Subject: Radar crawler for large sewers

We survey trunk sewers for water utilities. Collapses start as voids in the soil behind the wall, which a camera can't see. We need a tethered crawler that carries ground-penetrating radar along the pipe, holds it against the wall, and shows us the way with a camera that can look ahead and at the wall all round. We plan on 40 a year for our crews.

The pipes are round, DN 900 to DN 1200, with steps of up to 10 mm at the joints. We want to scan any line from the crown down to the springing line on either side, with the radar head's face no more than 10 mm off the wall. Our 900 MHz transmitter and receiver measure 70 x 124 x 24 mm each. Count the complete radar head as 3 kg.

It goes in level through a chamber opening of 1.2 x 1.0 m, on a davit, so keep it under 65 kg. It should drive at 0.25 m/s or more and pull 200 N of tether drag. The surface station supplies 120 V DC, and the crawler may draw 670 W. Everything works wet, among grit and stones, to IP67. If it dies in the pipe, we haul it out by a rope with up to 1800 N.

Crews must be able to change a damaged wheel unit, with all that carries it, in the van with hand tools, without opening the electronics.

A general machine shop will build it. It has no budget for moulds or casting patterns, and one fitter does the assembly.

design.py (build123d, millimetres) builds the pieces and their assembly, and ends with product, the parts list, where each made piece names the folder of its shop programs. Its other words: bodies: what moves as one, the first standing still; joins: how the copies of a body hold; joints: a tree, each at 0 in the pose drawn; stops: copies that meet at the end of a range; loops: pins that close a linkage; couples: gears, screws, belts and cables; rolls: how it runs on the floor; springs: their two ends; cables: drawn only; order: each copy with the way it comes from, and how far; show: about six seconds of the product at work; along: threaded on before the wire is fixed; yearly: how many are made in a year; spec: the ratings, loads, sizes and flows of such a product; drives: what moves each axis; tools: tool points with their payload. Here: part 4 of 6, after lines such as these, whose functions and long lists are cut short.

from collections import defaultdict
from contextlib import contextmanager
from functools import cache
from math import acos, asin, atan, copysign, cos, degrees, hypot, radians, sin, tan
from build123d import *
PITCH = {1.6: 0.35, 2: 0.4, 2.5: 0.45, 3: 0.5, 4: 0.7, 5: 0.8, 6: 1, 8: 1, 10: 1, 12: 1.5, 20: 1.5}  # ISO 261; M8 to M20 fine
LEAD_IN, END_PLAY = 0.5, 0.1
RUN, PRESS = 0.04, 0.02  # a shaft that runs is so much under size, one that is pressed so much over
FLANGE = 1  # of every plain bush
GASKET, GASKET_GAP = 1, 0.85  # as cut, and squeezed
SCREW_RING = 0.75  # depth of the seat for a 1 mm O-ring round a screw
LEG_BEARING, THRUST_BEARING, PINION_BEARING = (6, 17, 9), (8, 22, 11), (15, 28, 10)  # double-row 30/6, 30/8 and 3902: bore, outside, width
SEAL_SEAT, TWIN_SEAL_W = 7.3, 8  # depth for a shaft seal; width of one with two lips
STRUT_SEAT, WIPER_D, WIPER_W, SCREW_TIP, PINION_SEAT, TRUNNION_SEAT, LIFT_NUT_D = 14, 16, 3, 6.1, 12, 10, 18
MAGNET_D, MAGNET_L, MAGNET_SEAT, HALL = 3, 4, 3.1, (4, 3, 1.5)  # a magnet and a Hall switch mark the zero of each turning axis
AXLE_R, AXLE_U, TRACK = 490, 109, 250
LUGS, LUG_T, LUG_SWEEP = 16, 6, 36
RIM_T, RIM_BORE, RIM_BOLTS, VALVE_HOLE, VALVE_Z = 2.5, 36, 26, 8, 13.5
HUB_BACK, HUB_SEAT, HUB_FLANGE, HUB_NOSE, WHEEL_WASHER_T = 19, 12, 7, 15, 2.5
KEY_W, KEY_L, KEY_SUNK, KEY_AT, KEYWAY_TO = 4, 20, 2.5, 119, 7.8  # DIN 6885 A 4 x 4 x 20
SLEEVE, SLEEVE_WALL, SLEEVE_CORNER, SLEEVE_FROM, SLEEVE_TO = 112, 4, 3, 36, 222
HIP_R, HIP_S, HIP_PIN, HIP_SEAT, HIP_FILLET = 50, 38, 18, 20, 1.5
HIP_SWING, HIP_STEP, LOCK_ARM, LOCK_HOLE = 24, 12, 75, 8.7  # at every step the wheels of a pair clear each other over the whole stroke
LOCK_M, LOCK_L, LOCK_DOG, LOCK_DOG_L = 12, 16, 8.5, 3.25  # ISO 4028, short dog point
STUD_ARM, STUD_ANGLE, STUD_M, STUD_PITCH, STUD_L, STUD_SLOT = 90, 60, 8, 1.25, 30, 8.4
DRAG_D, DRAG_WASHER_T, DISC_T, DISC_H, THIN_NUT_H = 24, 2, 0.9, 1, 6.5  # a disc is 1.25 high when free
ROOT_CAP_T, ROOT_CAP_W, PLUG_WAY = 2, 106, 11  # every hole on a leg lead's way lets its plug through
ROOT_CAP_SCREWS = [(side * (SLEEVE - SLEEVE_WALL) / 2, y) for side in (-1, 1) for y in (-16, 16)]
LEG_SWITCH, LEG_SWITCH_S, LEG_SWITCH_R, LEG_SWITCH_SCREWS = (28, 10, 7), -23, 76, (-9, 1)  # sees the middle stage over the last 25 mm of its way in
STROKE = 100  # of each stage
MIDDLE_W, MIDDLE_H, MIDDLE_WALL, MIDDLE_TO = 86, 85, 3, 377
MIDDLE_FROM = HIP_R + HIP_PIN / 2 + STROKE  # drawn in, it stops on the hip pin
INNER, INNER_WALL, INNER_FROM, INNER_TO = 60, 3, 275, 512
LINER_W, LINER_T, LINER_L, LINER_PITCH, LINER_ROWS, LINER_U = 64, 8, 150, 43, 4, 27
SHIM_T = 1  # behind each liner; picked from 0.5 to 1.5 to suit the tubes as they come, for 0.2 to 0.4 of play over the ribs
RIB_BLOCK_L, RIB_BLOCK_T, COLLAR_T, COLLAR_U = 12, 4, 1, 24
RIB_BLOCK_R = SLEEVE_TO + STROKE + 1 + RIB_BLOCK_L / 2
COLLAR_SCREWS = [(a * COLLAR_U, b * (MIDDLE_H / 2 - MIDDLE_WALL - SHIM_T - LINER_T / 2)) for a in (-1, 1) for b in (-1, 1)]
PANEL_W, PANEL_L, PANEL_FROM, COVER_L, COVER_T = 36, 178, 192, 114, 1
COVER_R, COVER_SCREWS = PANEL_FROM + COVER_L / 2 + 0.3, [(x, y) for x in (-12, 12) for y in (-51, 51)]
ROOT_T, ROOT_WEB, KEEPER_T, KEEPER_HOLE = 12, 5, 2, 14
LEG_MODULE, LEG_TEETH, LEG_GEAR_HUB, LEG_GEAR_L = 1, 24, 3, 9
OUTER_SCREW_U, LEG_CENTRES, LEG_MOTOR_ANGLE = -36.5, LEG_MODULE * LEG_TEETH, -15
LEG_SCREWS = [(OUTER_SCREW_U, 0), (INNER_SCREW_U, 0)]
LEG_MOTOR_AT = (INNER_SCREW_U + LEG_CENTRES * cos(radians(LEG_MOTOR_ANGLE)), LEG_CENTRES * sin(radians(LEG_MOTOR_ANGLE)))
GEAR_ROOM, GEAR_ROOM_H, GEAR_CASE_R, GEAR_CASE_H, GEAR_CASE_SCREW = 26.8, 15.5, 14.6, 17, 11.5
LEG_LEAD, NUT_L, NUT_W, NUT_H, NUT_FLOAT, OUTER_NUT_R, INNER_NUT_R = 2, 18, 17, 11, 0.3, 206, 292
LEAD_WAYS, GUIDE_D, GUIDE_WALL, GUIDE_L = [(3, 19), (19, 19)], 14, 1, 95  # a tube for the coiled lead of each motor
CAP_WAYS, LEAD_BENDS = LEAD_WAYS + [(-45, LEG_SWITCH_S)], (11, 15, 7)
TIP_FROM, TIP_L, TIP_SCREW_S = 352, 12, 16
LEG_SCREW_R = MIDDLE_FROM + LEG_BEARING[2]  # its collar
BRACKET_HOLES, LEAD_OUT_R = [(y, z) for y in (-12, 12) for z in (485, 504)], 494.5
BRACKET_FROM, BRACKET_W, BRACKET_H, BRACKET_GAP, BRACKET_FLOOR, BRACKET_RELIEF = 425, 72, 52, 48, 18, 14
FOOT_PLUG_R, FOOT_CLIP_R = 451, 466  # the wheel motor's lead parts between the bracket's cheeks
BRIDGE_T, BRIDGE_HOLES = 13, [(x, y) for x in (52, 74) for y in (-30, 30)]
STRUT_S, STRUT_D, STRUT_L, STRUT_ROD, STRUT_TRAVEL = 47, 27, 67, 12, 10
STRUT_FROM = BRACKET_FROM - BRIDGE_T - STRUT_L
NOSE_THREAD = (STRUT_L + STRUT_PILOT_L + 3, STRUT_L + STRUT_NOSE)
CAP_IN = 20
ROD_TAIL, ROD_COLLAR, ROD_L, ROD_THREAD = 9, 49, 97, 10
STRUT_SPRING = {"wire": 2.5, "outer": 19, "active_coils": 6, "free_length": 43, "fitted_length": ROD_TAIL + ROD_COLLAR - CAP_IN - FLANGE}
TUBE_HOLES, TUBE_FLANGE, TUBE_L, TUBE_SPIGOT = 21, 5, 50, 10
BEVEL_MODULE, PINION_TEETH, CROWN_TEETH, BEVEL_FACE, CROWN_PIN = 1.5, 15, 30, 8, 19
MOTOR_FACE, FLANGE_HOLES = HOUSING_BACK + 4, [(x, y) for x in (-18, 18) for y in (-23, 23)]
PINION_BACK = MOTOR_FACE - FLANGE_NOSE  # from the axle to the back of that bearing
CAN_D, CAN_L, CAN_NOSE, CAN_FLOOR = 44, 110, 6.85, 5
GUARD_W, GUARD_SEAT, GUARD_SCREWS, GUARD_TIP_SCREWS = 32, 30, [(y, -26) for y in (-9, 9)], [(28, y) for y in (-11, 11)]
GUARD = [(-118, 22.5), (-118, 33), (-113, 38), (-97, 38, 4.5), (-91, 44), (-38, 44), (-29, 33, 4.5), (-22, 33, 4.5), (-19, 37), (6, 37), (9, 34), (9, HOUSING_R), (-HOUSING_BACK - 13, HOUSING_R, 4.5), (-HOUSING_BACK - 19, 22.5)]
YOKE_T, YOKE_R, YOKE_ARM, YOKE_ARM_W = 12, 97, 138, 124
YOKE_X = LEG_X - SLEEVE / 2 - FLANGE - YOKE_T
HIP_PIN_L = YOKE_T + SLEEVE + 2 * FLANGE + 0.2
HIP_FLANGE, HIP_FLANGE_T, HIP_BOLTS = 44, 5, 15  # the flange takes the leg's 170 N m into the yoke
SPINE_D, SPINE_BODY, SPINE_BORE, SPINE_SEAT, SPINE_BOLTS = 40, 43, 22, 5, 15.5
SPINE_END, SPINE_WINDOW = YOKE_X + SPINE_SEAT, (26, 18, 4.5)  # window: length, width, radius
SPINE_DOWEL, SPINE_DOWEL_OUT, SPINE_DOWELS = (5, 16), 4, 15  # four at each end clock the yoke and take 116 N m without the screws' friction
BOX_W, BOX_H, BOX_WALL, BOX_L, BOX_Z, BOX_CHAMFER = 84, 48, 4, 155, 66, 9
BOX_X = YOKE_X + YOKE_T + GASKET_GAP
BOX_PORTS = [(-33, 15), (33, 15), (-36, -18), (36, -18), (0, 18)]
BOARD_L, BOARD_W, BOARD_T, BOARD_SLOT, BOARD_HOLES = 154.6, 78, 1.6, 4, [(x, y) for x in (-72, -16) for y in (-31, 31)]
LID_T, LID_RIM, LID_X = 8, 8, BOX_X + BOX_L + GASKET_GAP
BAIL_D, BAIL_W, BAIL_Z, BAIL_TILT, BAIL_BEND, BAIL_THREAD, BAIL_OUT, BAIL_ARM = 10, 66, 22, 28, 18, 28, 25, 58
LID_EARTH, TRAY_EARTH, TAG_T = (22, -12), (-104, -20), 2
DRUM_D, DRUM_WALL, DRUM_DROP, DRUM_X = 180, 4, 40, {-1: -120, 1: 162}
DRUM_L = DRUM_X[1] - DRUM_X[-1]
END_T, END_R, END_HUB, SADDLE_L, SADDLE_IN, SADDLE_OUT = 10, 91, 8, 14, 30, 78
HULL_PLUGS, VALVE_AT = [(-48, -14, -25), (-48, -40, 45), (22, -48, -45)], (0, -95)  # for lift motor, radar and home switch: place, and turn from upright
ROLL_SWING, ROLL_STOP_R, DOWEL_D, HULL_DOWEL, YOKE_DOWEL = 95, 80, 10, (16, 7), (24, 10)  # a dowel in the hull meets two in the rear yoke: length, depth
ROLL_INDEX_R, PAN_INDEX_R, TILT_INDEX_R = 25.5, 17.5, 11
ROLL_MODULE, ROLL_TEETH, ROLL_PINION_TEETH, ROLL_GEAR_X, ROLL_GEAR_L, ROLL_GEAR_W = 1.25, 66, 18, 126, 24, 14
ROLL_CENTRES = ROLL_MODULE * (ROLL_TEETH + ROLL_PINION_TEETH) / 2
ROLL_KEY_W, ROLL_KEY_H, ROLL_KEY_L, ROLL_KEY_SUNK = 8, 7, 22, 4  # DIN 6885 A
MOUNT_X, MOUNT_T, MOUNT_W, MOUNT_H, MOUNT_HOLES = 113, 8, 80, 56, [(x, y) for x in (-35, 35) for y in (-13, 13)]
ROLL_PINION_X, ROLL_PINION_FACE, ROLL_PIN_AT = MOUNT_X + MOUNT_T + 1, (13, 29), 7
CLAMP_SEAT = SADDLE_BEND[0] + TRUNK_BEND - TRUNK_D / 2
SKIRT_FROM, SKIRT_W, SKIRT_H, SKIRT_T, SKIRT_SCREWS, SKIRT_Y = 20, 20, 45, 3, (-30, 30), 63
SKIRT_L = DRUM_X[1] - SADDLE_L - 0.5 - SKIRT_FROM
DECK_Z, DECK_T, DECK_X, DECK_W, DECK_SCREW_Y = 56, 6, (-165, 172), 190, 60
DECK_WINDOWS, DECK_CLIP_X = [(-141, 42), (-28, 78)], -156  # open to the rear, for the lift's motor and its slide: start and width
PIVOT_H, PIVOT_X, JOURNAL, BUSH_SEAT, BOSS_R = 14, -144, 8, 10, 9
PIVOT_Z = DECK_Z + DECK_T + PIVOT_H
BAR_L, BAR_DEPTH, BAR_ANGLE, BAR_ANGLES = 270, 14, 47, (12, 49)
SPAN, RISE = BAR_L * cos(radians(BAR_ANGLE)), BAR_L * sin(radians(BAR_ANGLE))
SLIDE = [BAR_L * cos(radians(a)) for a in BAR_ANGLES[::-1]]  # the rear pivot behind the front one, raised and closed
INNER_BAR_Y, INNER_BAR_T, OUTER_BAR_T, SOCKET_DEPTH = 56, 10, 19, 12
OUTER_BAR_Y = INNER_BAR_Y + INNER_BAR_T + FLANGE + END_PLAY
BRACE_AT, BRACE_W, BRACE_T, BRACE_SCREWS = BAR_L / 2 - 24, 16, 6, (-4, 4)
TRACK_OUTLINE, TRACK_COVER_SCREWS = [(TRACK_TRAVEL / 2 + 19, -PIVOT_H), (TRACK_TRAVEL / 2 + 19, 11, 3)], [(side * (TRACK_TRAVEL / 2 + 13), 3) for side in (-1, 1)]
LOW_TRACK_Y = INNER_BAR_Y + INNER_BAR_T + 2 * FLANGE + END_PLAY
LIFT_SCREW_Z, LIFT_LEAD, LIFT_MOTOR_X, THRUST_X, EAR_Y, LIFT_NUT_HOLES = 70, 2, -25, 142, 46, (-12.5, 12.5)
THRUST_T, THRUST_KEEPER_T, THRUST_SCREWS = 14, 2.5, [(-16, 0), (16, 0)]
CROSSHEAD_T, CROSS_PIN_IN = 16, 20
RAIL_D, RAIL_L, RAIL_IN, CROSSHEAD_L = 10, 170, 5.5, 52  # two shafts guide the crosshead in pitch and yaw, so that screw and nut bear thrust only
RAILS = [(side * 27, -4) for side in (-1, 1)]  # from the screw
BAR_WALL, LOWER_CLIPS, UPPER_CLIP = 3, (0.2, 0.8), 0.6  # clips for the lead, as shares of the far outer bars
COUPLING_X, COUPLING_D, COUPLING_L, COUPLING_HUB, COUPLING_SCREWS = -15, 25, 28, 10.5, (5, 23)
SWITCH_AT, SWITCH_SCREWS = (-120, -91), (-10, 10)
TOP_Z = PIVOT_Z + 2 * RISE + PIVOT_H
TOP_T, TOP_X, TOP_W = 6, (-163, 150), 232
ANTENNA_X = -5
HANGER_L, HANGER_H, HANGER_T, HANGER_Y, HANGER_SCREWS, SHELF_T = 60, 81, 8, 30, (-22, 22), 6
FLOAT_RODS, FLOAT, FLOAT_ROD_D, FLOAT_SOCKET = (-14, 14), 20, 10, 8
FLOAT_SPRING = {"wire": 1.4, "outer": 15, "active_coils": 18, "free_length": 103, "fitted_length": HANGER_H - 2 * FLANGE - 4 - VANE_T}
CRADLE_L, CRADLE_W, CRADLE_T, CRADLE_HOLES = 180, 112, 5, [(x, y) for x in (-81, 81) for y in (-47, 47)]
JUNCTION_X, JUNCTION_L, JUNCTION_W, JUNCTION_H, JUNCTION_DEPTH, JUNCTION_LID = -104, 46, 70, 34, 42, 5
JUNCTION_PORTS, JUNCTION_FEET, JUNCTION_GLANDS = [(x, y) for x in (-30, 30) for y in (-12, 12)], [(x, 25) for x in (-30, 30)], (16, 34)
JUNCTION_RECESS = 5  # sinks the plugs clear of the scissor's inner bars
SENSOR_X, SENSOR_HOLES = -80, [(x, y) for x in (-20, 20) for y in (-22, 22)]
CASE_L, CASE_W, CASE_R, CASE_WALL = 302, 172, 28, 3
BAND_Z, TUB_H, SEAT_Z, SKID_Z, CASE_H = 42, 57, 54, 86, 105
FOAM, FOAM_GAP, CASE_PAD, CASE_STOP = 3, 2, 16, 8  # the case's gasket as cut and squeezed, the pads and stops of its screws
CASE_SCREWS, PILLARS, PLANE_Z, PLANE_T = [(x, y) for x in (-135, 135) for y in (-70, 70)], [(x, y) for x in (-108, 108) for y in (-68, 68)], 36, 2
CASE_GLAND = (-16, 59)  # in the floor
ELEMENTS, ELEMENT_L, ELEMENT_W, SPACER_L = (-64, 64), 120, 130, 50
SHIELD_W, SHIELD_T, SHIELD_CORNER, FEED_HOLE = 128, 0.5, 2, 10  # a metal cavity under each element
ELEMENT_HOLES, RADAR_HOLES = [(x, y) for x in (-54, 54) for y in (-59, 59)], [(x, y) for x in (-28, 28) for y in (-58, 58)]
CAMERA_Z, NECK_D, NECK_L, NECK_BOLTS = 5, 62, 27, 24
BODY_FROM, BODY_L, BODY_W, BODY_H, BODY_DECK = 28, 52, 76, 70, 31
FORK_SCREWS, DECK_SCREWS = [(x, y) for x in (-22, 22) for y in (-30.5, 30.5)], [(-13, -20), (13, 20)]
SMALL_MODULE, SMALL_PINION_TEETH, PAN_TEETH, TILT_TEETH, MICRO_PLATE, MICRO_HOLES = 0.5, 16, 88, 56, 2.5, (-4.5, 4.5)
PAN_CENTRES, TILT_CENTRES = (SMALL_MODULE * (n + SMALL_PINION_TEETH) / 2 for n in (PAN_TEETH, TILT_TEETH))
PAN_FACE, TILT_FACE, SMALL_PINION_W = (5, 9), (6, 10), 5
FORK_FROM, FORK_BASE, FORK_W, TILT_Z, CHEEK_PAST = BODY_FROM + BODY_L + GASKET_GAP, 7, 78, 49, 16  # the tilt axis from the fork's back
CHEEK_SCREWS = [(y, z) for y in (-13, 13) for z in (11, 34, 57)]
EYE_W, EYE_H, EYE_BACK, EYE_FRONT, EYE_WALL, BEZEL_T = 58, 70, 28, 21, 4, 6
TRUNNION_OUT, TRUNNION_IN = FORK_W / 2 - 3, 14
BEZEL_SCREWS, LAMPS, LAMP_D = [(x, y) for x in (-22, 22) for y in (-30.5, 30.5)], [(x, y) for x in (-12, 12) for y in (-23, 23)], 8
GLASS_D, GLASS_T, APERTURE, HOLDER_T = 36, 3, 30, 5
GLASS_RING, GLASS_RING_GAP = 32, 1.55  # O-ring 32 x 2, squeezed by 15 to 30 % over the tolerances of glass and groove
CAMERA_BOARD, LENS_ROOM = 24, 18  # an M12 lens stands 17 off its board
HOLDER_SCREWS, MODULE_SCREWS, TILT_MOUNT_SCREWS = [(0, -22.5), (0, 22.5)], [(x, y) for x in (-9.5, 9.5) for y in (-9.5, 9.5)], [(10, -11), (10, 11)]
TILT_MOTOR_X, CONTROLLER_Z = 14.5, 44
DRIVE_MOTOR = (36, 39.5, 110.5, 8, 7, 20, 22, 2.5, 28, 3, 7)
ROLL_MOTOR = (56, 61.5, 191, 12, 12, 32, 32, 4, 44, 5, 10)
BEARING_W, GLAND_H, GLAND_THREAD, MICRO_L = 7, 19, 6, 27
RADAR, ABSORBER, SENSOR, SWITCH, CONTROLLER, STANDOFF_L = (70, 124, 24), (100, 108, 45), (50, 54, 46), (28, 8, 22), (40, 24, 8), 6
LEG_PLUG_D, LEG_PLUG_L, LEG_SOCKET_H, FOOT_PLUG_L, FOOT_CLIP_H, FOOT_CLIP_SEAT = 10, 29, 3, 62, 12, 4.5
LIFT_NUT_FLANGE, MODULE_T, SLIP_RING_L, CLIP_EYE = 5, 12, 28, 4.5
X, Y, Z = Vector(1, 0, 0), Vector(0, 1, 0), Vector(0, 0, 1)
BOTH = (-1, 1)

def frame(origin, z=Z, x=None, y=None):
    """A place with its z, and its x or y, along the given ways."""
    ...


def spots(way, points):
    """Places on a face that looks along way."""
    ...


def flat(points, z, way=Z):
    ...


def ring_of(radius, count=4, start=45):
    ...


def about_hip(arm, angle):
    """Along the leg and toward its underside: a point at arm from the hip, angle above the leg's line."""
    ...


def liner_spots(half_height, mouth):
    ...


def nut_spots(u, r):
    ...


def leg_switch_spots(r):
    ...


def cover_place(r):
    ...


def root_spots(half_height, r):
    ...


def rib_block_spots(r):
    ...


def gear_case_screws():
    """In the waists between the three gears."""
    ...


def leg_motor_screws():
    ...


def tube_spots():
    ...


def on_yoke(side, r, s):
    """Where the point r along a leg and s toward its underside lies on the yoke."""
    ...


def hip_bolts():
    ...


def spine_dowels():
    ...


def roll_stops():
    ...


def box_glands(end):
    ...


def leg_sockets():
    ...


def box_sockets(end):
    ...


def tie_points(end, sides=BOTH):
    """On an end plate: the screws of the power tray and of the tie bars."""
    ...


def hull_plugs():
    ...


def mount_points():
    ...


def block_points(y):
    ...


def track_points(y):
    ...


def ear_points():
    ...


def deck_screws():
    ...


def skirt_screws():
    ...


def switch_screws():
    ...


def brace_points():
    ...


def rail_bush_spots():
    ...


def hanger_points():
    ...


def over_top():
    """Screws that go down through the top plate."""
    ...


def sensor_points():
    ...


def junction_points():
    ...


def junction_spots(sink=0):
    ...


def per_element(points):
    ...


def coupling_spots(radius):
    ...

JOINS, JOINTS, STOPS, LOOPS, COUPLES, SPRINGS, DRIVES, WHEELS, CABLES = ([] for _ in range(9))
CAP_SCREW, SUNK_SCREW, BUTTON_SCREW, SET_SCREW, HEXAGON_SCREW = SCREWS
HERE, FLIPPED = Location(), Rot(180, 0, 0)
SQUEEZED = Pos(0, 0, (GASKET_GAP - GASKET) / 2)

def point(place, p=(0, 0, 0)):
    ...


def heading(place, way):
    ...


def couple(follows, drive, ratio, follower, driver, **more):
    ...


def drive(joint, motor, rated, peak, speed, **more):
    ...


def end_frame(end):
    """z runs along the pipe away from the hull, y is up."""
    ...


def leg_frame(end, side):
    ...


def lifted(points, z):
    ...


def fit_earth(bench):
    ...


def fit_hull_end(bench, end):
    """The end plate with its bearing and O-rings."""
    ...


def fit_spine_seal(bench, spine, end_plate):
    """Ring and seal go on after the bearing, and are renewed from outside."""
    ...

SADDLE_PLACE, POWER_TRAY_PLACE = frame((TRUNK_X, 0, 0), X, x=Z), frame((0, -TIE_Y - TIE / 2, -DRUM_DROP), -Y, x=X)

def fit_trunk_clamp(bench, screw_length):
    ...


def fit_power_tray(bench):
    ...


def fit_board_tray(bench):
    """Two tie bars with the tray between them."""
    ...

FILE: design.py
def fit_hull(robot):
    """Gives the dowel that ends its roll."""
    spine = robot.at(frame((0, 0, 0), X, x=Y))
    tube = spine.put("Spine")
    for end in BOTH:
        spine.put("Dowel 5x16", flat(spine_dowels(), end * (SPINE_END + SPINE_DOWEL_OUT - SPINE_DOWEL[1]), Z * end), join=(tube, "press"))
    robot.put("Trunk saddle", SADDLE_PLACE, Y, 50)
    fit_trunk_clamp(robot.at(SADDLE_PLACE * frame((CLAMP_SEAT, 0, 0), X, x=Z)), 25)
    spine.put("Roll key", frame((SPINE_BODY / 2 - ROLL_KEY_SUNK, 0, ROLL_GEAR_X + ROLL_GEAR_L / 2), X, x=Z))
    with spine.group("roll gear", Z, 90, Pos(0, 0, ROLL_GEAR_X)) as aside:
        gear = aside.put("Roll gear")
        aside.put("Magnet", Pos(0, -ROLL_INDEX_R), -Z, 10, join=(gear, "glue"))
    spine.screws(SET_SCREW, 5, 6, [frame((0, SPINE_BODY / 2 + 6, ROLL_GEAR_X + 5), Y)])
    hull, rear = robot.at(body="hull"), end_frame(1) * Pos(0, 0, DRUM_X[1])
    with hull.group("roll drive", -Z, 60, frame((MOUNT_X, 0, -ROLL_CENTRES), X, x=Y)) as mount:
        bracket = mount.put("Roll mount")
        mount.put("Index switch", Pos(0, ROLL_CENTRES - ROLL_INDEX_R, MOUNT_T), join=(bracket, "glue"))
        motor = mount.motor("Roll motor", Rot(0, 0, 180), -Z, 45, "roll pinion")
        mount.screws(CAP_SCREW, 5, 16, lifted(ring_of(ROLL_MOTOR[8] / 2), MOUNT_T))
        shaft = mount.at(Location((0, 0, ROLL_PINION_X - MOUNT_X), (0, 0, 90)), "roll pinion")
        pinion = shaft.put("Roll pinion", travel=45)
        shaft.put("Spring pin 4x18", frame((0, 0, ROLL_PIN_AT), X), join=(motor[1], "press"))
    with hull.group("hull rear", X, 60, rear) as end:
        rear_plate = fit_hull_end(end, 1)
        end.bushes(10, 7, [frame((0, -ROLL_CENTRES, 0), -Z)], rear_plate)
        lug = end.put("Dowel 10x16", Pos(0, -ROLL_STOP_R, END_T - HULL_DOWEL[1]), join=(rear_plate, "press"))
    fit_spine_seal(hull.at(rear), tube, rear_plate)
    hull.at(rear).screws(SUNK_SCREW, 5, 20, lifted(mount_points(), END_T))
    for side, fit_tray in zip(BOTH, (fit_power_tray, fit_board_tray)):
        with hull.group(f"tray {side + 3 >> 1}", [X * -20, Y * 70 * side], None) as aside:
            fit_tray(aside)
        hull.at(rear).screws(SUNK_SCREW, 5, 20, lifted(tie_points(1, [side]), END_T))
    hull.put("Drum", frame((DRUM_X[-1], 0, -DRUM_DROP), X), -Z, DRUM_L + 80)
    front = end_frame(-1) * Pos(0, 0, -DRUM_X[-1])
    with hull.group("hull front", -X, 100, front) as end:
        front_plate = fit_hull_end(end, -1)
        end.put("Angled plug", hull_plugs())
        end.put("Gas valve", Pos(*VALVE_AT, END_T))
    hull.at(front).screws(SUNK_SCREW, 5, 20, lifted(tie_points(-1), END_T))
    fit_spine_seal(hull.at(front), tube, front_plate)
    robot.joint("hull roll", "hinge", "chassis", (0, 0, 0), X, moves="hull", range=[-ROLL_SWING, ROLL_SWING])
    robot.joint("roll pinion", "hinge", "hull", (ROLL_PINION_X, 0, -ROLL_CENTRES), X)
    couple("roll pinion", "hull roll", ROLL_TEETH / ROLL_PINION_TEETH, pinion, gear)
    drive("hull roll", motor, 52, 70, 32, brake=True)
    return lug


# ---- Yokes and top boxes
def fit_end(robot, end, lug):
    """Gives the yoke, and its hip pin on each side."""
    name, bench = "front" if end < 0 else "rear", robot.at(end_frame(end))
    face, box_place = Pos(0, 0, YOKE_X), Pos(0, BOX_Z, BOX_X)
    bench.put("O-ring 37.5x1.5", Pos(0, 0, SPINE_END - 2.5))
    with bench.group(f"{name} yoke", Z, 30) as aside:
        yoke_copy = aside.put("Front yoke" if end < 0 else "Yoke", face)
        if end > 0:
            dowels = aside.put("Dowel 10x24", flat(roll_stops(), YOKE_X + YOKE_DOWEL[1], -Z), join=(yoke_copy, "press"))
            STOPS.extend({"joint": "hull roll", "at": side * ROLL_SWING, "between": [lug, dowel]} for side, dowel in zip(BOTH, dowels))
        pins = aside.put("Hip pin", lifted([on_yoke(side, HIP_R, HIP_S) for side in BOTH], YOKE_X), -Z, HIP_PIN_L + 5)
        aside.screws(SUNK_SCREW, 5, 16, flat(hip_bolts(), YOKE_X - HIP_FLANGE_T, -Z))
        aside.put("O-ring 5x1", lifted(ring_of(SPINE_BOLTS, 6, 0), SPINE_END + SCREW_RING / 2), -Z)
        aside.put("Box gasket", Pos(0, BOX_Z, YOKE_X + YOKE_T) * SQUEEZED)
        with aside.group(f"{name} box", Z, 30, box_place) as box:
            box.put(f"{name.title()} box")
            box.put("Gland", box_glands(end))
            box.put("Service socket", box_sockets(end))
        aside.screws(SUNK_SCREW, 4, 20, flat([(x, y + BOX_Z) for x, y in BOX_PORTS[:4]], YOKE_X, -Z))
    bench.screws(SUNK_SCREW, 5, 20, lifted(ring_of(SPINE_BOLTS, 6, 0), YOKE_X + YOKE_T))
    bench.put("Gland", Pos(0, 0, YOKE_X + YOKE_T))
    for place in leg_sockets():
        bench.at(box_place * place).unit([("Leg socket", HERE, None), ("Leg plug", Pos(0, 0, LEG_SOCKET_H), None)], travel=12)
    bench.put("Driver board", box_place * frame((0, BOARD_SLOT + BOARD_T, BOX_L / 2), -Y, x=Z), X, BOX_L + 5)
    return yoke_copy, dict(zip(BOTH[::end], pins))


def fit_lid(robot, end):
    bench = robot.at(end_frame(end) * Pos(0, BOX_Z, LID_X))
    bench.put("Box gasket", Pos(0, 0, -GASKET_GAP) * SQUEEZED)
    with bench.group("front lid" if end < 0 else "rear lid", Z, 50) as lid:
        lid.put("Front lid" if end < 0 else "Rear lid")
        if end < 0:
            fit_camera(lid.at(Pos(0, CAMERA_Z - BOX_Z, LID_T)))
        else:
            lid.put("Tether connector", Pos(0, 0, LID_T))  # it is set upright, and only its nut turns
            lid.put("Tether nut", frame((0, 0, 0), -Z, x=X))
            legs = [(side * BAIL_W / 2, BAIL_Z - BOX_Z) for side in BOTH]
            with lid.group("bail", Z, 30) as bail:
                bail.put("Tow bail", Pos(0, BAIL_Z - BOX_Z, -10))
                bail.put("Nut M10", lifted(legs, LID_T), -Z)
            lid.put("Nut M10", flat(legs, 0, -Z))
            fit_earth(lid.at(frame((*LID_EARTH, 0), -Z, x=-X)))
    bench.screws(SUNK_SCREW, 4, 16, lifted(BOX_PORTS, LID_T))
    if end > 0:
        bench.put("Tether plug", Pos(0, 0, LID_T), travel=12)


# ---- Camera
def fit_micro_drive(bench, rotor):
    """A micro motor behind the plate on z = 0, with a gap of its pinion on +y."""
    turn = Rot(0, 0, 180 / SMALL_PINION_TEETH)
    motor = bench.unit([("Camera motor", HERE, None), ("Camera motor shaft", turn, rotor)], -Z, 20)
    bench.screws(CAP_SCREW, 1.6, 4, lifted([(x, 0) for x in MICRO_HOLES], MICRO_PLATE))
    return motor, bench.put("Camera pinion", turn * Pos(0, 0, 4.5), travel=15, body=rotor, join=(motor[1], "glue"))


def fit_camera_head(bench):
    """Gives the tilt motor and its pinion."""
    head = bench.put("Camera head")
    bench.bushes(8, 5.5, [frame((side * EYE_W / 2, 0, 0), X * side) for side in BOTH], head)
    bench.put("O-ring 3x1", lifted(TILT_MOUNT_SCREWS, EYE_WALL - EYE_BACK - SCREW_RING / 2), travel=55)
    with bench.group("tilt drive", Z, 55) as mount:
        bracket = mount.put("Tilt mount")
        mount.put("Index switch", frame((TILT_MOTOR_X + MICRO_PLATE, 0, -TILT_INDEX_R - HALL[1] / 2), X, x=Y), join=(bracket, "glue"))
        tilt = fit_micro_drive(mount.at(frame((TILT_MOTOR_X, 0, -TILT_CENTRES), X, x=Y)), "tilt pinion")
    bench.screws(SUNK_SCREW, 3, 10, flat(TILT_MOUNT_SCREWS, -EYE_BACK, -Z))
    return tilt


def fit_bezel(bench):
    bezel = bench.put("Bezel")
    bench.put("Lamp", lifted(LAMPS, 0), join=(bezel, "glue"))
    bench.put("O-ring 32x2", Pos(0, 0, GLASS_T + GLASS_RING_GAP / 2), -Z)
    bench.put("Window", way=-Z)
    bench.put("Lens holder", Pos(0, 0, -HOLDER_T), -Z)
    bench.screws(CAP_SCREW, 2, 8, flat(HOLDER_SCREWS, -HOLDER_T, -Z))
    bench.put("Camera module", Pos(0, 0, -LENS_ROOM), -Z)
    bench.screws(CAP_SCREW, 2, 6, flat(MODULE_SCREWS, -LENS_ROOM - BOARD_T, -Z))


def fit_camera(lid):
    """On the front lid's face."""
    deck, tilt_z = BODY_FROM + BODY_DECK, FORK_FROM + TILT_Z
    lid.put("O-ring 30x2", Pos(0, 0, -0.75))
    neck = lid.put("Camera neck")
    lid.screws(SUNK_SCREW, 4, 16, flat(ring_of(NECK_BOLTS), -LID_T, -Z))
    lid.put("Gland", frame((0, 0, -LID_T), -Z))
    lid.put("Neck ring", Pos(0, 0, NECK_L), travel=50, join=(neck, "glue"))  # retaining compound, which also seals
    turning = lid.at(body="camera body")
    with turning.group("camera body", Z, 50) as aside:
        body = aside.put("Camera body", Pos(0, 0, BODY_FROM))
        aside.put("Neck seal", frame((0, 0, BODY_FROM + SEAL_SEAT), -Z), join=(body, "press"))  # its lip faces the water
        aside.put("Camera controller", frame((4 - BODY_W / 2, 0, CONTROLLER_Z), X, x=Y), Y, 55, join=(body, "glue"))
        for k in (2, 1):
            aside.bearing("Neck bearing", Pos(0, 0, deck - k * BEARING_W), Z, "chassis", None)
        with aside.group("camera roll drive", Z, 55) as mount:
            pan_plate = mount.put("Pan plate", Pos(0, 0, deck))
            mount.put("Index switch", Pos(-PAN_INDEX_R, 0, deck + MICRO_PLATE), join=(pan_plate, "glue"))
            pan_motor, pan_pinion = fit_micro_drive(mount.at(Location((PAN_CENTRES, 0, deck), (0, 0, 90))), "pan pinion")
        aside.screws(BUTTON_SCREW, 3, 8, lifted(DECK_SCREWS, deck + MICRO_PLATE))
    pan_gear = lid.put("Pan gear", Pos(0, 0, deck), join=(neck, "press"))
    lid.put("Magnet", Pos(-PAN_INDEX_R, 0, deck + PAN_FACE[0]), join=(pan_gear, "glue"))
    stator, _ = lid.unit([("Slip ring", Pos(0, 0, 69), None), ("Slip ring rotor", Pos(0, 0, 69), "camera body")], travel=40)
    turning.put("Body gasket", Pos(0, 0, BODY_FROM + BODY_L) * SQUEEZED)
    fork = turning.put("Camera fork", Pos(0, 0, FORK_FROM))
    JOINS.append([stator, neck, "glue"])
    turning.screws(SUNK_SCREW, 3, 14, lifted(FORK_SCREWS, FORK_FROM + FORK_BASE))
    axis = turning.at(Pos(0, 0, tilt_z))
    with axis.group("camera head", Z, 60, body="camera head") as head:
        tilt_motor, tilt_pinion = fit_camera_head(head)
    gear = axis.at(frame((TRUNNION_IN - 0.5, 0, 0), X, x=Z))
    with gear.group("tilt gear", X, 45) as aside:
        tilt_gear = aside.put("Tilt gear")
        aside.put("Magnet", Pos(-TILT_INDEX_R, 0, TILT_FACE[0]), join=(tilt_gear, "glue"))
    for side in BOTH:
        with axis.group(f"trunnion {side + 3 >> 1}", X * side, 30, frame((0, 0, 0), X * side, x=Z)) as aside:
            aside.put("Trunnion", join=(fork, "glue"))  # retaining compound, which also seals
            aside.put("O-ring 6x1", Pos(0, 0, 26.75), -Z, 20)
        cover = turning.at(frame((side * FORK_W / 2, 0, FORK_FROM), X * side, y=Z))
        cover.put("Cheek gasket", SQUEEZED)
        cover.put("Cheek cover", Pos(0, 0, GASKET_GAP))
        cover.screws(BUTTON_SCREW, 3, 8, lifted(CHEEK_SCREWS, GASKET_GAP + 2))
    gear.screws(SET_SCREW, 3, 4, [frame((8 - RUN / 2, 0, 3), X)])
    eye = axis.at(Pos(0, 0, EYE_FRONT + GASKET_GAP), "camera head")
    eye.put("Head gasket", Pos(0, 0, -GASKET_GAP) * SQUEEZED)
    with eye.group("bezel", Z, 30) as aside:
        fit_bezel(aside)
    eye.screws(SUNK_SCREW, 3, 12, lifted(BEZEL_SCREWS, BEZEL_T))
    lid.joint("camera roll", "hinge", "chassis", (0, 0, deck), Z, moves="camera body", range=[-180, 180])
    lid.joint("pan pinion", "hinge", "camera body", (PAN_CENTRES, 0, deck), Z)
    axis.joint("camera tilt", "hinge", "camera body", (0, 0, 0), X, moves="camera head", range=[-90, 90])
    axis.joint("tilt pinion", "hinge", "camera head", (TILT_MOTOR_X, 0, -TILT_CENTRES), X)
    couple("pan pinion", "camera roll", PAN_TEETH / SMALL_PINION_TEETH, pan_pinion, pan_gear)
    couple("tilt pinion", "camera tilt", TILT_TEETH / SMALL_PINION_TEETH, tilt_pinion, tilt_gear)
    drive("camera roll", pan_motor, 0.3, 0.9, 33)
    drive("camera tilt", tilt_motor, 0.2, 0.6, 50)


# ---- Legs
def fit_liners(bench, half_height, wall, mouth, screw_length):
    for side in BOTH:
        bench.put("Liner shim", frame((0, side * (half_height - wall), mouth - LINER_L / 2), Y * -side, y=Z), Y, LINER_L + 5)
        bench.put("Liner", frame((0, side * (half_height - wall - SHIM_T), mouth), Z, x=X * side), travel=LINER_L + 5)
    bench.screws(SUNK_SCREW, 3, screw_length, liner_spots(half_height, mouth))


def fit_leg_screw(shaft, nut_r, nut_body, turn=0):
    return shaft.unit([("Leg screw", Location((0, 0, LEG_SCREW_R - MIDDLE_FROM), (0, 0, 90 + turn)), None), ("Leg nut", Pos(0, 0, nut_r - MIDDLE_FROM), nut_body)])

def fit_leg_drive(bench, n):
    """Gives the root plate, with its motor, gear case, lead screws and the inner stage."""
    root, half_pitch = bench.at(Pos(0, 0, MIDDLE_FROM)), 180 / LEG_TEETH
    outer, inner, rotor = (root.at(Pos(*at), f"{name} {n}") for at, name in zip([*LEG_SCREWS, LEG_MOTOR_AT], ("outer screw", "inner screw", "leg motor")))
    root_plate = root.put("Root plate")
    for shaft in (outer, inner):
        shaft.bearing("Leg bearing", HERE, -Z, None, root.body)
    motor = root.motor("Leg motor", frame((*LEG_MOTOR_AT, ROOT_WEB), -Z, x=Y), -Z, 30, rotor.body)
    root.screws(SUNK_SCREW, 3, 8, flat(leg_motor_screws(), 0, -Z))
    root.put("Bearing keeper", Pos(0, 0, -KEEPER_T), -Z)
    root.put("Lead guide", lifted(LEAD_WAYS, 0), join=(root_plate, "glue"))
    stage = bench.at(body=f"inner stage {n}")
    inner_set = fit_leg_screw(inner, INNER_NUT_R, stage.body, half_pitch)
    stage.put("Nut cage", frame((INNER_WALL - INNER / 2, 0, INNER_NUT_R), -Z, x=X), -X)
    stage.put("Inner stage", Pos(0, 0, INNER_FROM), travel=95)
    stage.screws(SUNK_SCREW, 3, 10, nut_spots(-INNER / 2, INNER_NUT_R))
    outer_set = fit_leg_screw(outer, OUTER_NUT_R, f"sleeve {n}")
    gears = [outer.put("Leg gear", way=-Z), inner.put("Leg gear", Rot(0, 0, half_pitch), -Z), rotor.put("Leg gear", way=-Z, join=(motor[1], "glue"))]
    for shaft in (outer, inner):  # the nut clamps gear and inner ring against the screw's collar
        shaft.put("Lock nut M5", frame((0, 0, -LEG_GEAR_L), -Z), travel=12)
    root.put("Gear case", Pos(0, 0, -KEEPER_T), -Z)
    root.screws(CAP_SCREW, 3, 25, flat(gear_case_screws(), -KEEPER_T - GEAR_CASE_H, -Z))
    for shaft in (outer, inner, rotor):
        shaft.joint(shaft.body, "hinge", root.body, (0, 0, 0), Z)
    couple(outer.body, f"leg {n}", 360 / LEG_LEAD, *outer_set, unit=True)
    couple(inner.body, outer.body, -1, gears[1], gears[0])
    couple(rotor.body, inner.body, -1, gears[2], gears[1])
    couple(f"inner stage {n}", inner.body, -LEG_LEAD / 360, *inner_set[::-1], unit=True)
    drive(f"leg {n}", motor, 2000, 2500, 2.5)  # the foot moves twice as far and fast; right out, the guides' friction leaves it 540 N of the rated force
    return root_plate


def fit_wheel(bench, n, forward):
    """On its middle plane, with z outward. forward: 1 if the tyre's z is this one, so that all chevrons point the same way."""
    with bench.group(f"wheel {n}", Z, 40) as wheel:
        wheel.put("Wheel hub")
        inside = wheel.put("Rim half", FLIPPED, -Z)
        tyre = wheel.put("Tyre", HERE if forward > 0 else FLIPPED * Rot(0, 0, 180 / LUGS), Z * forward, 70, join=(inside, "glue"))
        wheel.put("Rim half", travel=40, join=(tyre, "glue"))
        wheel.screws(HEXAGON_SCREW, 5, 12, lifted(ring_of(RIM_BOLTS), RIM_T))
    bench.put("Wheel washer", Pos(0, 0, 7))
    bench.screws(HEXAGON_SCREW, 5, 12, [Pos(0, 0, 7 + WHEEL_WASHER_T)])
    return tyre


def fit_axle(bench, n):
    """The axle housing with its drive."""
    axle, rotor = f"axle {n}", f"wheel motor {n}"
    housing = bench.put("Axle housing")
    with bench.group(axle, Y, 200, body=axle) as aside:
        shaft = aside.put("Axle", frame((0, 0, 0), Y, x=X))
        crown = aside.put("Bevel crown", frame((0, 0, 0), -Y, x=X), -Z, 130)
        aside.put("Spring pin 4x24", frame((0, CROWN_PIN, 0), X), join=(shaft, "press"))
    for side, place in zip(BOTH, tube_spots()):
        with bench.group(f"axle tube {2 * n + (side - 1 >> 1)}", Y * side, 100, place) as aside:
            tube = aside.put("Axle tube")
            inner, outer = aside.bearing("Axle bearing", Pos(0, 0, -TUBE_SPIGOT), -Z, axle, None)
            JOINS.extend([[inner, shaft, "glue"], [outer, tube, "press"]])  # retaining compound, so that the inner ring finds its place without preload
            aside.put("Axle seal", frame((0, 0, TUBE_L - 2 * SEAL_SEAT + BEARING_W), -Z), -Z, join=(tube, "press"))  # keeps the grease in
            aside.put("Axle seal", Pos(0, 0, TUBE_L - BEARING_W), join=(tube, "press"))  # keeps the water out
            aside.put("O-ring 46x1.5", Pos(0, 0, -2.5), -Z, 15)
    with bench.group(f"pinion {n}", -Z, 40) as aside:
        pinion = aside.put("Bevel pinion", Rot(0, 0, 90), body=rotor)
        JOINS.append([aside.bearing("Pinion bearing", Pos(0, 0, -PINION_BACK), -Z, rotor, None)[0], pinion, "press"])
    with bench.group(f"wheel drive {n}", -Z, 40, Pos(0, 0, -MOTOR_FACE)) as aside:
        aside.put("Motor flange")
        motor = aside.motor("Wheel motor", Rot(0, 0, 90), -Z, 35, rotor)
        aside.screws(CAP_SCREW, 3, 10, lifted(ring_of(DRIVE_MOTOR[8] / 2), 5))
        aside.put("O-ring 35.5x1.5", Pos(0, 0, 6.5))
        aside.put("O-ring 38x1.5", Pos(0, 0, (CAN_NOSE - 8) / 2), -Z, 125)
        aside.put("Motor can", Pos(0, 0, -8), -Z, 125)
        aside.put("Gland", frame((0, 0, -8 - CAN_L), -Z))
    bench.screws(CAP_SCREW, 4, 16, flat(FLANGE_HOLES, -MOTOR_FACE - 4, -Z))
    bench.put("Motor guard", way=X)
    bench.screws(CAP_SCREW, 3, 10, spots(X, [(GUARD_SEAT, y, z) for y, z in GUARD_SCREWS]))
    bench.screws(CAP_SCREW, 3, 6, flat(GUARD_TIP_SCREWS, GUARD[0][0], -Z))
    bench.joint(axle, "hinge", bench.body, (0, 0, 0), Y)
    bench.joint(rotor, "hinge", bench.body, (0, 0, -MOTOR_FACE), Z)
    couple(rotor, axle, CROWN_TEETH / PINION_TEETH, pinion, crown)
    drive(axle, motor, 7.5, 14.5, 180)
    return housing


def fit_foot(bench, n):
    """In the leg's frame, on the inner stage."""
    foot = f"foot {n}"
    fit_axle(bench.at(Pos(AXLE_U, 0, AXLE_R), foot), n)
    struts = [Pos(AXLE_U, side * STRUT_S, STRUT_FROM) for side in BOTH]
    with bench.group(f"bridge {n}", -X, 100) as aside:
        aside.put("Strut bridge", Pos(AXLE_U, 0, BRACKET_FROM - BRIDGE_T))
        noses = []
        for place in struts:
            cylinder = aside.put("Strut cylinder", place, -Z, 20)
            noses.append(aside.put("Bush 12x17", place * frame((0, 0, STRUT_L - 3), -Z), travel=85, join=(cylinder, "press")))
            aside.put("Rod wiper", place * Pos(0, 0, NOSE_THREAD[1] - WIPER_W), join=(cylinder, "press"))
    for k, place in enumerate(struts):
        rod = bench.put("Strut rod", place * Pos(0, 0, ROD_TAIL), -Z, 125, foot)
        bench.spring("Strut spring", place * Pos(0, 0, CAP_IN + FLANGE), STRUT_SPRING, bench.body, foot, -Z, 70)
        with bench.group(f"strut cap {2 * n - 1 + k}", -Z, 35, place) as aside:
            cap = aside.put("Strut cap")
            aside.bushes(12, 12, [Pos(0, 0, CAP_IN)], cap)
    bench.joint(f"strut {n}", "slide", bench.body, (AXLE_U, 0, BRACKET_FROM), Z, moves=foot, range=[-STRUT_TRAVEL, 0])
    STOPS.extend([{"joint": f"strut {n}", "at": 0, "between": [rod, noses[1]]}, {"joint": f"strut {n}", "at": -STRUT_TRAVEL, "between": [rod, cap]}])


def fit_sleeve(bench, low, stud_place):
    """Gives the sleeve and its stud."""
    tube = bench.put("Sleeve A" if low > 0 else "Sleeve B", Pos(0, 0, SLEEVE_FROM))
    stud = bench.put_round("Hip stud", stud_place * Pos(0, 0, -SLEEVE_WALL) * FLIPPED, (X * (STUD_L + 2), Z * -80))
    JOINS.append([stud, tube, "press"])
    bench.put("Leg switch", frame((SLEEVE_WALL - SLEEVE / 2, LEG_SWITCH_S, LEG_SWITCH_R), X, x=Z), -X, 60)
    bench.screws(SUNK_SCREW, 3, 10, leg_switch_spots(LEG_SWITCH_R))
    fit_liners(bench, SLEEVE / 2, SLEEVE_WALL, SLEEVE_TO, 12)
    bench.bushes(HIP_PIN, 6, [frame((side * SLEEVE / 2, low * HIP_S, HIP_R), X * side) for side in BOTH], tube)
    with bench.group(f"{bench.body} cap", -Z, 20, Pos(0, 0, SLEEVE_FROM - ROOT_CAP_T)) as cap:
        cap.put("Root cap")
        cap.put("Lead grommet", flat(CAP_WAYS, 0, -Z), travel=10)
    bench.screws(CAP_SCREW, 2, 6, flat(ROOT_CAP_SCREWS, SLEEVE_FROM - ROOT_CAP_T, -Z))
    bench.put("Friction washer", stud_place)
    return tube, stud


def fit_hip_drag(bench):
    """On the stud, from the yoke's inner face."""
    discs = FLANGE + DRAG_WASHER_T
    bench.put("Friction washer", travel=14)
    bench.put("Drag washer", Pos(0, 0, FLANGE), travel=13)
    bench.put("Disc spring", Pos(0, 0, discs + DISC_H) * FLIPPED, -Z, 11)
    bench.put("Disc spring", Pos(0, 0, discs + DISC_H), travel=10)
    bench.put("Lock nut M8", Pos(0, 0, discs + 2 * DISC_H), travel=9)


def fit_leg(robot, n, end, side, yoke_copy, pins):
    low, sleeve_body, middle, inner = end * side, f"sleeve {n}", f"middle stage {n}", f"inner stage {n}"
    bench, hip = robot.at(leg_frame(end, side), sleeve_body), (0, low * HIP_S, HIP_R)
    stud_r, stud_s = about_hip(STUD_ARM, STUD_ANGLE)
    stud_place = frame((-SLEEVE / 2, low * stud_s, stud_r), -X)
    with bench.group(f"leg {n}", X, 135) as leg:
        root_plate = fit_leg_drive(leg.at(body=middle), n)
        with leg.group(middle, Z, 370, body=middle) as aside:
            aside.put("Middle stage", Pos(0, 0, MIDDLE_FROM))
            fit_liners(aside, MIDDLE_H / 2, MIDDLE_WALL, MIDDLE_TO, 10)
            aside.put("Stage collar", Pos(0, 0, MIDDLE_TO))
            aside.screws(BUTTON_SCREW, 3, 6, lifted(COLLAR_SCREWS, MIDDLE_TO + COLLAR_T))
            aside.put("Rib block", rib_block_spots(RIB_BLOCK_R))
            aside.screws(SUNK_SCREW, 3, 8, rib_block_spots(RIB_BLOCK_R), -RIB_BLOCK_T)
            aside.put("Stage cover", cover_place(COVER_R))
            aside.at(cover_place(COVER_R)).screws(BUTTON_SCREW, 3, 4, lifted(COVER_SCREWS, COVER_T))
            aside.put("Screw block", Pos(OUTER_SCREW_U, 0, TIP_FROM), -X)
            aside.screws(CAP_SCREW, 3, 8, spots(-X, [(-MIDDLE_W / 2 - 4, s * TIP_SCREW_S, TIP_FROM + TIP_L / 2) for s in BOTH]))
        leg.screws(SUNK_SCREW, 3, 10, root_spots(MIDDLE_H / 2, MIDDLE_FROM), body=middle)
        cage = leg.put("Nut cage", Pos(SLEEVE_WALL - SLEEVE / 2, 0, OUTER_NUT_R), -X)
        with leg.group(sleeve_body, -Z, 100) as aside:
            sleeve_copy, stud = fit_sleeve(aside, low, stud_place)
        leg.screws(SUNK_SCREW, 3, 10, nut_spots(-SLEEVE / 2, OUTER_NUT_R))
        stage = leg.at(body=inner)
        stage.put("End plug", Pos(0, 0, INNER_TO), travel=45)
        stage.put("Foot bracket", Pos(INNER / 2, 0, BRACKET_FROM), X)
        stage.put("Lead sleeve", frame((INNER / 2 + BRACKET_FLOOR, 0, LEAD_OUT_R), X), travel=45)
        stage.screws(CAP_SCREW, 6, 30, spots(X, [(INNER / 2 + BRACKET_FLOOR, y, r) for y, r in BRACKET_HOLES]))
        clip_place = frame((INNER / 2 + BRACKET_FLOOR, 0, FOOT_CLIP_R), X, y=Z)
        clip = stage.put("Foot clip", clip_place)
        stage.screws(BUTTON_SCREW, 3, 8, [clip_place], -FOOT_CLIP_SEAT)
        with stage.group(f"foot {n}", X, 100) as foot:
            fit_foot(foot, n)
        stage.screws(CAP_SCREW, 5, 25, flat(BRIDGE_HOLES, BRACKET_FROM - BRIDGE_T, -Z))
        stage.put("Foot plug", Pos(INNER / 2 + BRACKET_FLOOR + FOOT_CLIP_H, 0, FOOT_PLUG_R), -Z, 80, join=(clip, "clamp"))
    washer = bench.at(frame((SLEEVE / 2 + FLANGE + 0.2, *hip[1:]), X), "chassis")
    washer.put("Hip washer")
    washer.screws(SUNK_SCREW, 6, 16, [Pos(0, 0, 5)])
    fit_hip_drag(bench.at(stud_place * Pos(0, 0, FLANGE + YOKE_T)))
    lock_r, lock_s = about_hip(LOCK_ARM, 0)
    lock = bench.at(frame((-SLEEVE / 2, low * lock_s, lock_r), -X), f"hip lock {n}")  # its dog stands in one of three holes, its shoulder jams on the sleeve
    dog = lock.put("Lock screw", travel=17)
    lock.joint(lock.body, "screw", "chassis", (0, 0, 0), Z, pitch=PITCH[LOCK_M], range=[0, 9 * 360], comes_out=True, holds_by=[dog, sleeve_copy])
    bench.joint(f"hip {n}", "hinge", "chassis", hip, X * -low, moves=sleeve_body, range=[0, HIP_SWING], after={f"leg {n}": -STROKE, lock.body: 3 * 360}, holds_by=[dog, sleeve_copy])
    bench.joint(f"leg {n}", "slide", sleeve_body, (0, 0, SLEEVE_TO), Z, moves=middle, range=[-STROKE, 0])
    bench.joint(inner, "slide", middle, (0, 0, MIDDLE_TO), Z, range=[-STROKE, 0])
    STOPS.extend({"joint": joint, "at": at, "between": between} for joint, at, between in (
        (f"hip {n}", 0, [stud, yoke_copy]), (f"hip {n}", HIP_SWING, [stud, yoke_copy]), (lock.body, 0, [dog, sleeve_copy]), (f"leg {n}", 0, [root_plate, cage]), (f"leg {n}", -STROKE, [root_plate, pins[side]])))
    for way in BOTH:
        axle = bench.at(frame((AXLE_U, way * TRACK / 2, AXLE_R), Y * way, x=X), f"axle {n}")
        axle.put("Wheel key", frame((HUB_SEAT / 2 - KEY_SUNK, 0, KEY_AT - TRACK / 2), X, x=Z), travel=10)
        tyre = fit_wheel(axle, 2 * n + (way - 1 >> 1), -way * end)
        WHEELS.extend([[axle.body, tyre]] * (way == low))


# ---- Lift
def across(x, z, y, side, up=Z):
    """A place on a pivot of the scissor, with z outward."""
    return frame((PIVOT_X + x, side * y, PIVOT_Z + z), Y * side, y=up)


def bar_place(stage, slope, y, side):
    """stage: 0 below, 1 above. slope: 1 if the bar rises to the rear."""
    return across(SPAN / 2, (stage + 0.5) * RISE, y, side, (-slope * sin(radians(BAR_ANGLE)), 0, cos(radians(BAR_ANGLE))))


def along_bar(z):
    return [Pos(k * BAR_L / 2, 0, z) for k in (-1, 0, 1)]


def fit_inner_frame(bench, stage, rods):
    """Two inner bars, with their braces and the cross rods (x, z, body) that run in them."""
    for side in (1, -1):
        place = bar_place(stage, -1, INNER_BAR_Y, side)
        with bench.group(f"inner bar {2 * stage + (3 - side >> 1)}", Y * side, 40, place) as aside:
            aside.bushes(8, 10, along_bar(INNER_BAR_T), aside.put("Inner bar"))
        if side > 0:
            for x, z, body in rods:
                bench.put("Cross rod", across(x, z, 0, -1), travel=40, body=body)
            if not stage:
                with bench.group("crosshead", -Y, 40, frame((PIVOT_X + SPAN, 0, LIFT_SCREW_Z), X, y=Z), "crosshead") as aside:
                    crosshead = aside.put("Crosshead")
                    aside.bushes(RAIL_D, 7, rail_bush_spots(), crosshead)
                    aside.put("Crosshead pin", [frame((s * (INNER_BAR_Y - END_PLAY - CROSS_PIN_IN), PIVOT_Z - LIFT_SCREW_Z, 0), X * s) for s in BOTH], join=(crosshead, "press"))
            bench.put("Cross brace", [bar_place(stage, -1, 0, -1) * Pos(e * BRACE_AT, 0) for e in BOTH])
        bench.at(place).screws(SUNK_SCREW, 3, 16, lifted(brace_points(), INNER_BAR_T))
    bench.put("Centre pin", [bar_place(stage, -1, INNER_BAR_Y - END_PLAY, side) for side in BOTH], -Z, body="upper outer bars" if stage else "lower outer bars")


def fit_outer_bar(bench, stage, side):
    """The far ones carry the antenna's lead."""
    place, body = bar_place(stage, 1, OUTER_BAR_Y, side), "upper outer bars" if stage else "lower outer bars"
    bar = bench.put("Outer bar", place, body=body)
    for share in ([UPPER_CLIP] if stage else LOWER_CLIPS) * (side > 0):
        bench.put("Cross clip" if stage else "Edge clip", place * Pos((0.5 - share) * BAR_L, 0), Y, 15, body, (bar, "clamp"))


def fit_scissor(lift):
    """Stacked from the far side to the near one."""
    with lift.group("lower frame", Z, 30, body="lower inner bars") as aside:
        fit_inner_frame(aside, 0, [(0, RISE, "upper outer bars")])
    fit_outer_bar(lift, 0, 1)
    with lift.group("foot rod", -Y, 30) as aside:
        aside.put("Cross rod", across(0, 0, 0, 1), body="lower outer bars")
        for side in BOTH:
            with aside.group(f"foot block {side + 3 >> 1}", Y * side, 40, across(0, 0, INNER_BAR_Y, side)) as block:
                block.bushes(8, 10, [Pos(0, 0, INNER_BAR_T)], block.put("Pivot block"))
    with lift.group("upper frame", -Y, 30, body="upper inner bars") as aside:
        fit_inner_frame(aside, 1, [(SPAN, RISE, "lower outer bars"), (0, 2 * RISE, "lift top")])
    fit_outer_bar(lift, 1, 1)
    with lift.group("head rod", -Y, 30, body="upper outer bars") as aside:
        aside.put("Cross rod", across(SPAN, 2 * RISE, 0, 1))
        for side in BOTH:
            with aside.group(f"top track {side + 3 >> 1}", Y * side, 40) as pair:
                pair.put("Track", across(sum(SLIDE) / 2, 2 * RISE, INNER_BAR_Y, side, -Z), body="lift top")
                pair.put("Roller", across(SPAN, 2 * RISE, INNER_BAR_Y + INNER_BAR_T, side) * FLIPPED, -Z)
    for stage in (0, 1):
        fit_outer_bar(lift, stage, -1)
        for side in BOTH:
            lift.at(bar_place(stage, 1, OUTER_BAR_Y, side)).screws(SUNK_SCREW, 4, 16, along_bar(OUTER_BAR_T), body="upper outer bars" if stage else "lower outer bars")
    for side in BOTH:
        block = lift.at(across(0, 2 * RISE, OUTER_BAR_Y, side, -Z), "lift top")
        block.put("Top block")
        block.screws(SUNK_SCREW, 4, 16, [Pos(0, 0, OUTER_BAR_T)])


def on_lift_screw(x):
    return frame((x, 0, LIFT_SCREW_Z), X, y=Z)


def fit_deck(lift):
    """The deck from below, then the lift's drive."""
    flat_up, nut_place = Rot(0, 0, 90), on_lift_screw(PIVOT_X + SPAN + CROSSHEAD_T / 2)
    under = lambda bench, points: bench.screws(SUNK_SCREW, 4, 12, flat(points, DECK_Z, -Z))
    with lift.group("deck", -Z, 60) as deck:
        deck_plate = deck.put("Deck", Pos(0, 0, DECK_Z))
        deck.put("Deck clip", [frame((DECK_CLIP_X, side * DECK_W / 2, DECK_Z + DECK_T / 2), y=Y * side) for side in BOTH], Y, 15, join=(deck_plate, "clamp"))
        deck.put("Home switch", frame((*SWITCH_AT, DECK_Z + DECK_T + SWITCH[2]), -Z, x=X), -Z)
        deck.screws(SUNK_SCREW, 3, 12, flat(switch_screws(), DECK_Z, -Z))
        with deck.group("lift motor", Z, 30, on_lift_screw(LIFT_MOTOR_X)) as aside:
            bracket = aside.put("Lift motor bracket")
            motor = aside.motor("Lift motor", flat_up, -Z, 30, "lift screw")
            aside.screws(SUNK_SCREW, 3, 14, lifted(ring_of(DRIVE_MOTOR[8] / 2), 8))
            aside.put("Coupling", Pos(0, 0, COUPLING_X - LIFT_MOTOR_X), body="lift screw")
        under(deck, ear_points()[:2])
    under(lift, block_points(INNER_BAR_Y + INNER_BAR_T / 2) + track_points(LOW_TRACK_Y + INNER_BAR_T / 2))
    screw, nut = lift.unit([("Lift screw", on_lift_screw(THRUST_X) * flat_up, "lift screw"), ("Lift nut", nut_place, "crosshead")], travel=70)
    lift.at(nut_place, "crosshead").screws(CAP_SCREW, 4, 12, lifted([(x, 0) for x in LIFT_NUT_HOLES], LIFT_NUT_FLANGE))
    lift.at(on_lift_screw(COUPLING_X), "lift screw").screws(SET_SCREW, 4, 6, coupling_spots(9))
    lift.at(on_lift_screw(THRUST_X)).put("Guide shaft", lifted(RAILS, RAIL_IN - RAIL_L), travel=90, join=(bracket, "glue"))  # retaining compound
    with lift.group("thrust block", [X * 24, Z * 50], None, on_lift_screw(THRUST_X)) as aside:
        aside.put("Thrust block")
        aside.bearing("Thrust bearing", HERE, -Z, "lift screw", None)
        aside.put("Thrust keeper", FLIPPED)
        aside.screws(SUNK_SCREW, 3, 10, flat(THRUST_SCREWS, -THRUST_KEEPER_T, -Z))
    under(lift, ear_points()[2:])
    lift.put("Lock nut M8", on_lift_screw(THRUST_X + THRUST_BEARING[2]), body="lift screw")
    lift.put("Hull skirt", [frame((SKIRT_FROM + SKIRT_L / 2, side * SADDLE_OUT, DECK_Z), X * side, x=Y * -side) for side in BOTH], Y)
    lift.screws(SUNK_SCREW, 3, 10, lifted(skirt_screws(), DECK_Z + DECK_T))
    lift.joint("lift screw", "hinge", "hull", (THRUST_X, 0, LIFT_SCREW_Z), X)
    couple("lift screw", "lift", -360 / LIFT_LEAD, screw, nut, unit=True)
    drive("lift", motor, 1100, 1260, 3.6)  # stalled at its 1.4 A limit it bends the bars with 225 MPa, half of what they bear


def fit_lift_top(top):
    """The top plate with the float and all that hangs under it."""
    shelf_z = TOP_Z - HANGER_H - SHELF_T
    rods = [(ANTENNA_X + x, 0) for x in FLOAT_RODS]
    top_plate = top.put("Top plate", Pos(0, 0, TOP_Z))
    guides = top.bushes(10, 7, flat(rods, TOP_Z, -Z), top_plate)
    top.put("Float sensor", Pos(SENSOR_X, 0, TOP_Z - SENSOR[2]), -Z)
    top.put("Hanger", [frame((ANTENNA_X, side * HANGER_Y, TOP_Z - HANGER_H / 2), Y, y=Z) for side in BOTH], -Y)
    top.screws(SUNK_SCREW, 4, 12, lifted(hanger_points() + sensor_points(), TOP_Z + TOP_T))
    sliders = top.put("Float rod", lifted(rods, TOP_Z - FLANGE), -Z, 45, "float")
    top.put("Float vane", Pos(ANTENNA_X, 0, shelf_z + SHELF_T + FLANGE + FLOAT_SPRING["fitted_length"]), -Z, 95, "float")
    for place in lifted(rods, shelf_z + SHELF_T + FLANGE):
        top.spring("Float spring", place, FLOAT_SPRING, "lift top", "float", -Z, 95)
    with top.group("shelf", -Z, 30) as aside:
        aside.bushes(10, 7, lifted(rods, shelf_z + SHELF_T), aside.put("Shelf", Pos(0, 0, shelf_z)))
        box = aside.at(frame((JUNCTION_X, 0, shelf_z + SHELF_T + JUNCTION_H / 2), X, y=Z))
        box.put("Junction box", way=Y)
        aside.screws(SUNK_SCREW, 4, 12, flat(junction_points(), shelf_z, -Z))
        box.put("Angled plug", junction_spots(JUNCTION_RECESS))
        box.put("Junction gasket", Pos(0, 0, -GASKET_GAP) * SQUEEZED, -Z)
        box.put("Junction lid", frame((0, 0, -GASKET_GAP), -Z, x=X))
        box.screws(SUNK_SCREW, 3, 12, flat(JUNCTION_PORTS, -GASKET_GAP - JUNCTION_LID, -Z))
    top.screws(SUNK_SCREW, 4, 12, flat(hanger_points(), shelf_z, -Z))
    top.joint("float", "slide", "lift top", (ANTENNA_X, 0, TOP_Z), Z, range=[-FLOAT, 0])
    STOPS.append({"joint": "float", "at": 0, "between": [sliders[0], guides[0]]})
    return top_plate


def fit_lift(robot):
    """Gives the top plate."""
    with robot.group("lift", Z, 40, body="hull") as lift:
        fit_scissor(lift)
        for side in BOTH:
            with lift.group(f"low track {side + 3 >> 1}", Y * side, 40) as pair:
                track = pair.put("Track", across(sum(SLIDE) / 2, 0, LOW_TRACK_Y, side))
                roller = pair.put("Roller", across(SPAN, 0, LOW_TRACK_Y, side), -Z, body="crosshead")
            cover = lift.at(across(sum(SLIDE) / 2, 0, LOW_TRACK_Y + INNER_BAR_T, side))
            cover.put("Track cover", HERE if side > 0 else Location((0, 0, COVER_T), (0, 180, 0)), Z * side)
            cover.screws(BUTTON_SCREW, 3, 6, lifted(TRACK_COVER_SCREWS, COVER_T))
        fit_deck(lift)
        with lift.group("lift top", Z, 130, body="lift top") as top:
            top_plate = fit_lift_top(top)
        lift.screws(SUNK_SCREW, 4, 12, lifted(over_top(), TOP_Z + TOP_T), body="lift top")
    for x, y in deck_screws():
        robot.put_round("Countersunk screw M5x16", Pos(x, y, DECK_Z + DECK_T), (Z * 48, Y * -y, Z * 20, X * x), "hull")
    pivot = lambda x, z: (PIVOT_X + x * SPAN, 0, PIVOT_Z + z * RISE)
    robot.joint("lift", "slide", "hull", pivot(1, 0), X, moves="crosshead", range=[SLIDE[0] - SPAN, SLIDE[1] - SPAN])
    for body, on, at in (("lower outer bars", "hull", (0, 0)), ("lower inner bars", "crosshead", (1, 0)), ("upper outer bars", "lower inner bars", (0, 1)),
                         ("upper inner bars", "lower outer bars", (1, 1)), ("lift top", "upper inner bars", (0, 2))):
        robot.joint(body, "hinge", on, pivot(*at), Y)
    for bodies, at, more in ((["lower inner bars", "lower outer bars"], (0.5, 0.5), {}), (["upper inner bars", "upper outer bars"], (0.5, 1.5), {}),
                             (["lift top", "upper outer bars"], (1, 2), {"type": "slot", "along": heading(robot.place, X)})):
        LOOPS.append({"between": bodies, "at": point(robot.place, pivot(*at)), "axis": heading(robot.place, Y), **more})
    STOPS.extend({"joint": "lift", "at": end - SPAN, "between": [roller, track]} for end in SLIDE)
    return top_plate


# ---- Antenna
def fit_antenna(case):
    """In the tub's frame."""
    tub = case.put("Antenna tub")
    for name, places in (("Insert M3", flat(PILLARS, PLANE_Z)), ("Insert M4", flat(CASE_SCREWS, SEAT_Z)), ("Insert M5", flat(CRADLE_HOLES, 0, -Z))):
        case.put(name, places, join=(tub, "press"))  # knurled and melted in, not pressed cold
    wall = frame((*CASE_GLAND, 0), -Z)
    case.put("Gland", wall)
    case.put("Gland nut", wall * frame((0, 0, -CASE_WALL), -Z), travel=10)
    top, floor = PLANE_Z + PLANE_T, PLANE_Z + PLANE_T + SHIELD_T
    with case.group("radar", Z, 60) as aside:
        aside.put("Ground plane", Pos(0, 0, PLANE_Z))
        shields = aside.put("Element shield", lifted(per_element([(0, 0)]), top))
        aside.put("Transmitter", Pos(ELEMENTS[0], 0, PLANE_Z - RADAR[2]), -Z)
        aside.put("Receiver", Pos(ELEMENTS[1], 0, PLANE_Z - RADAR[2]), -Z)
        aside.screws(CAP_SCREW, 3, 8, lifted(per_element(RADAR_HOLES), floor))
        aside.put("Spacer", lifted(per_element(ELEMENT_HOLES), floor), travel=60)
        aside.screws(CAP_SCREW, 3, 8, flat(per_element(ELEMENT_HOLES), PLANE_Z, -Z))
        for x, shield in zip(ELEMENTS, shields):
            aside.put("Absorber", Pos(x, 0, floor), travel=60, join=(shield, "glue"))
    case.screws(CAP_SCREW, 3, 6, lifted(PILLARS, top))
    case.put("Element board", lifted(per_element([(0, 0)]), floor + SPACER_L))
    case.screws(BUTTON_SCREW, 3, 8, lifted(per_element(ELEMENT_HOLES), floor + SPACER_L + BOARD_T))
    case.put("Antenna gasket", Pos(0, 0, SEAT_Z + (FOAM_GAP - FOAM) / 2), travel=50)
    cover = case.put("Antenna cover", travel=50)
    case.screws(CAP_SCREW, 4, 12, lifted(CASE_SCREWS, SEAT_Z + FOAM_GAP + 4))
    case.put("Antenna skid", join=(cover, "snap"))
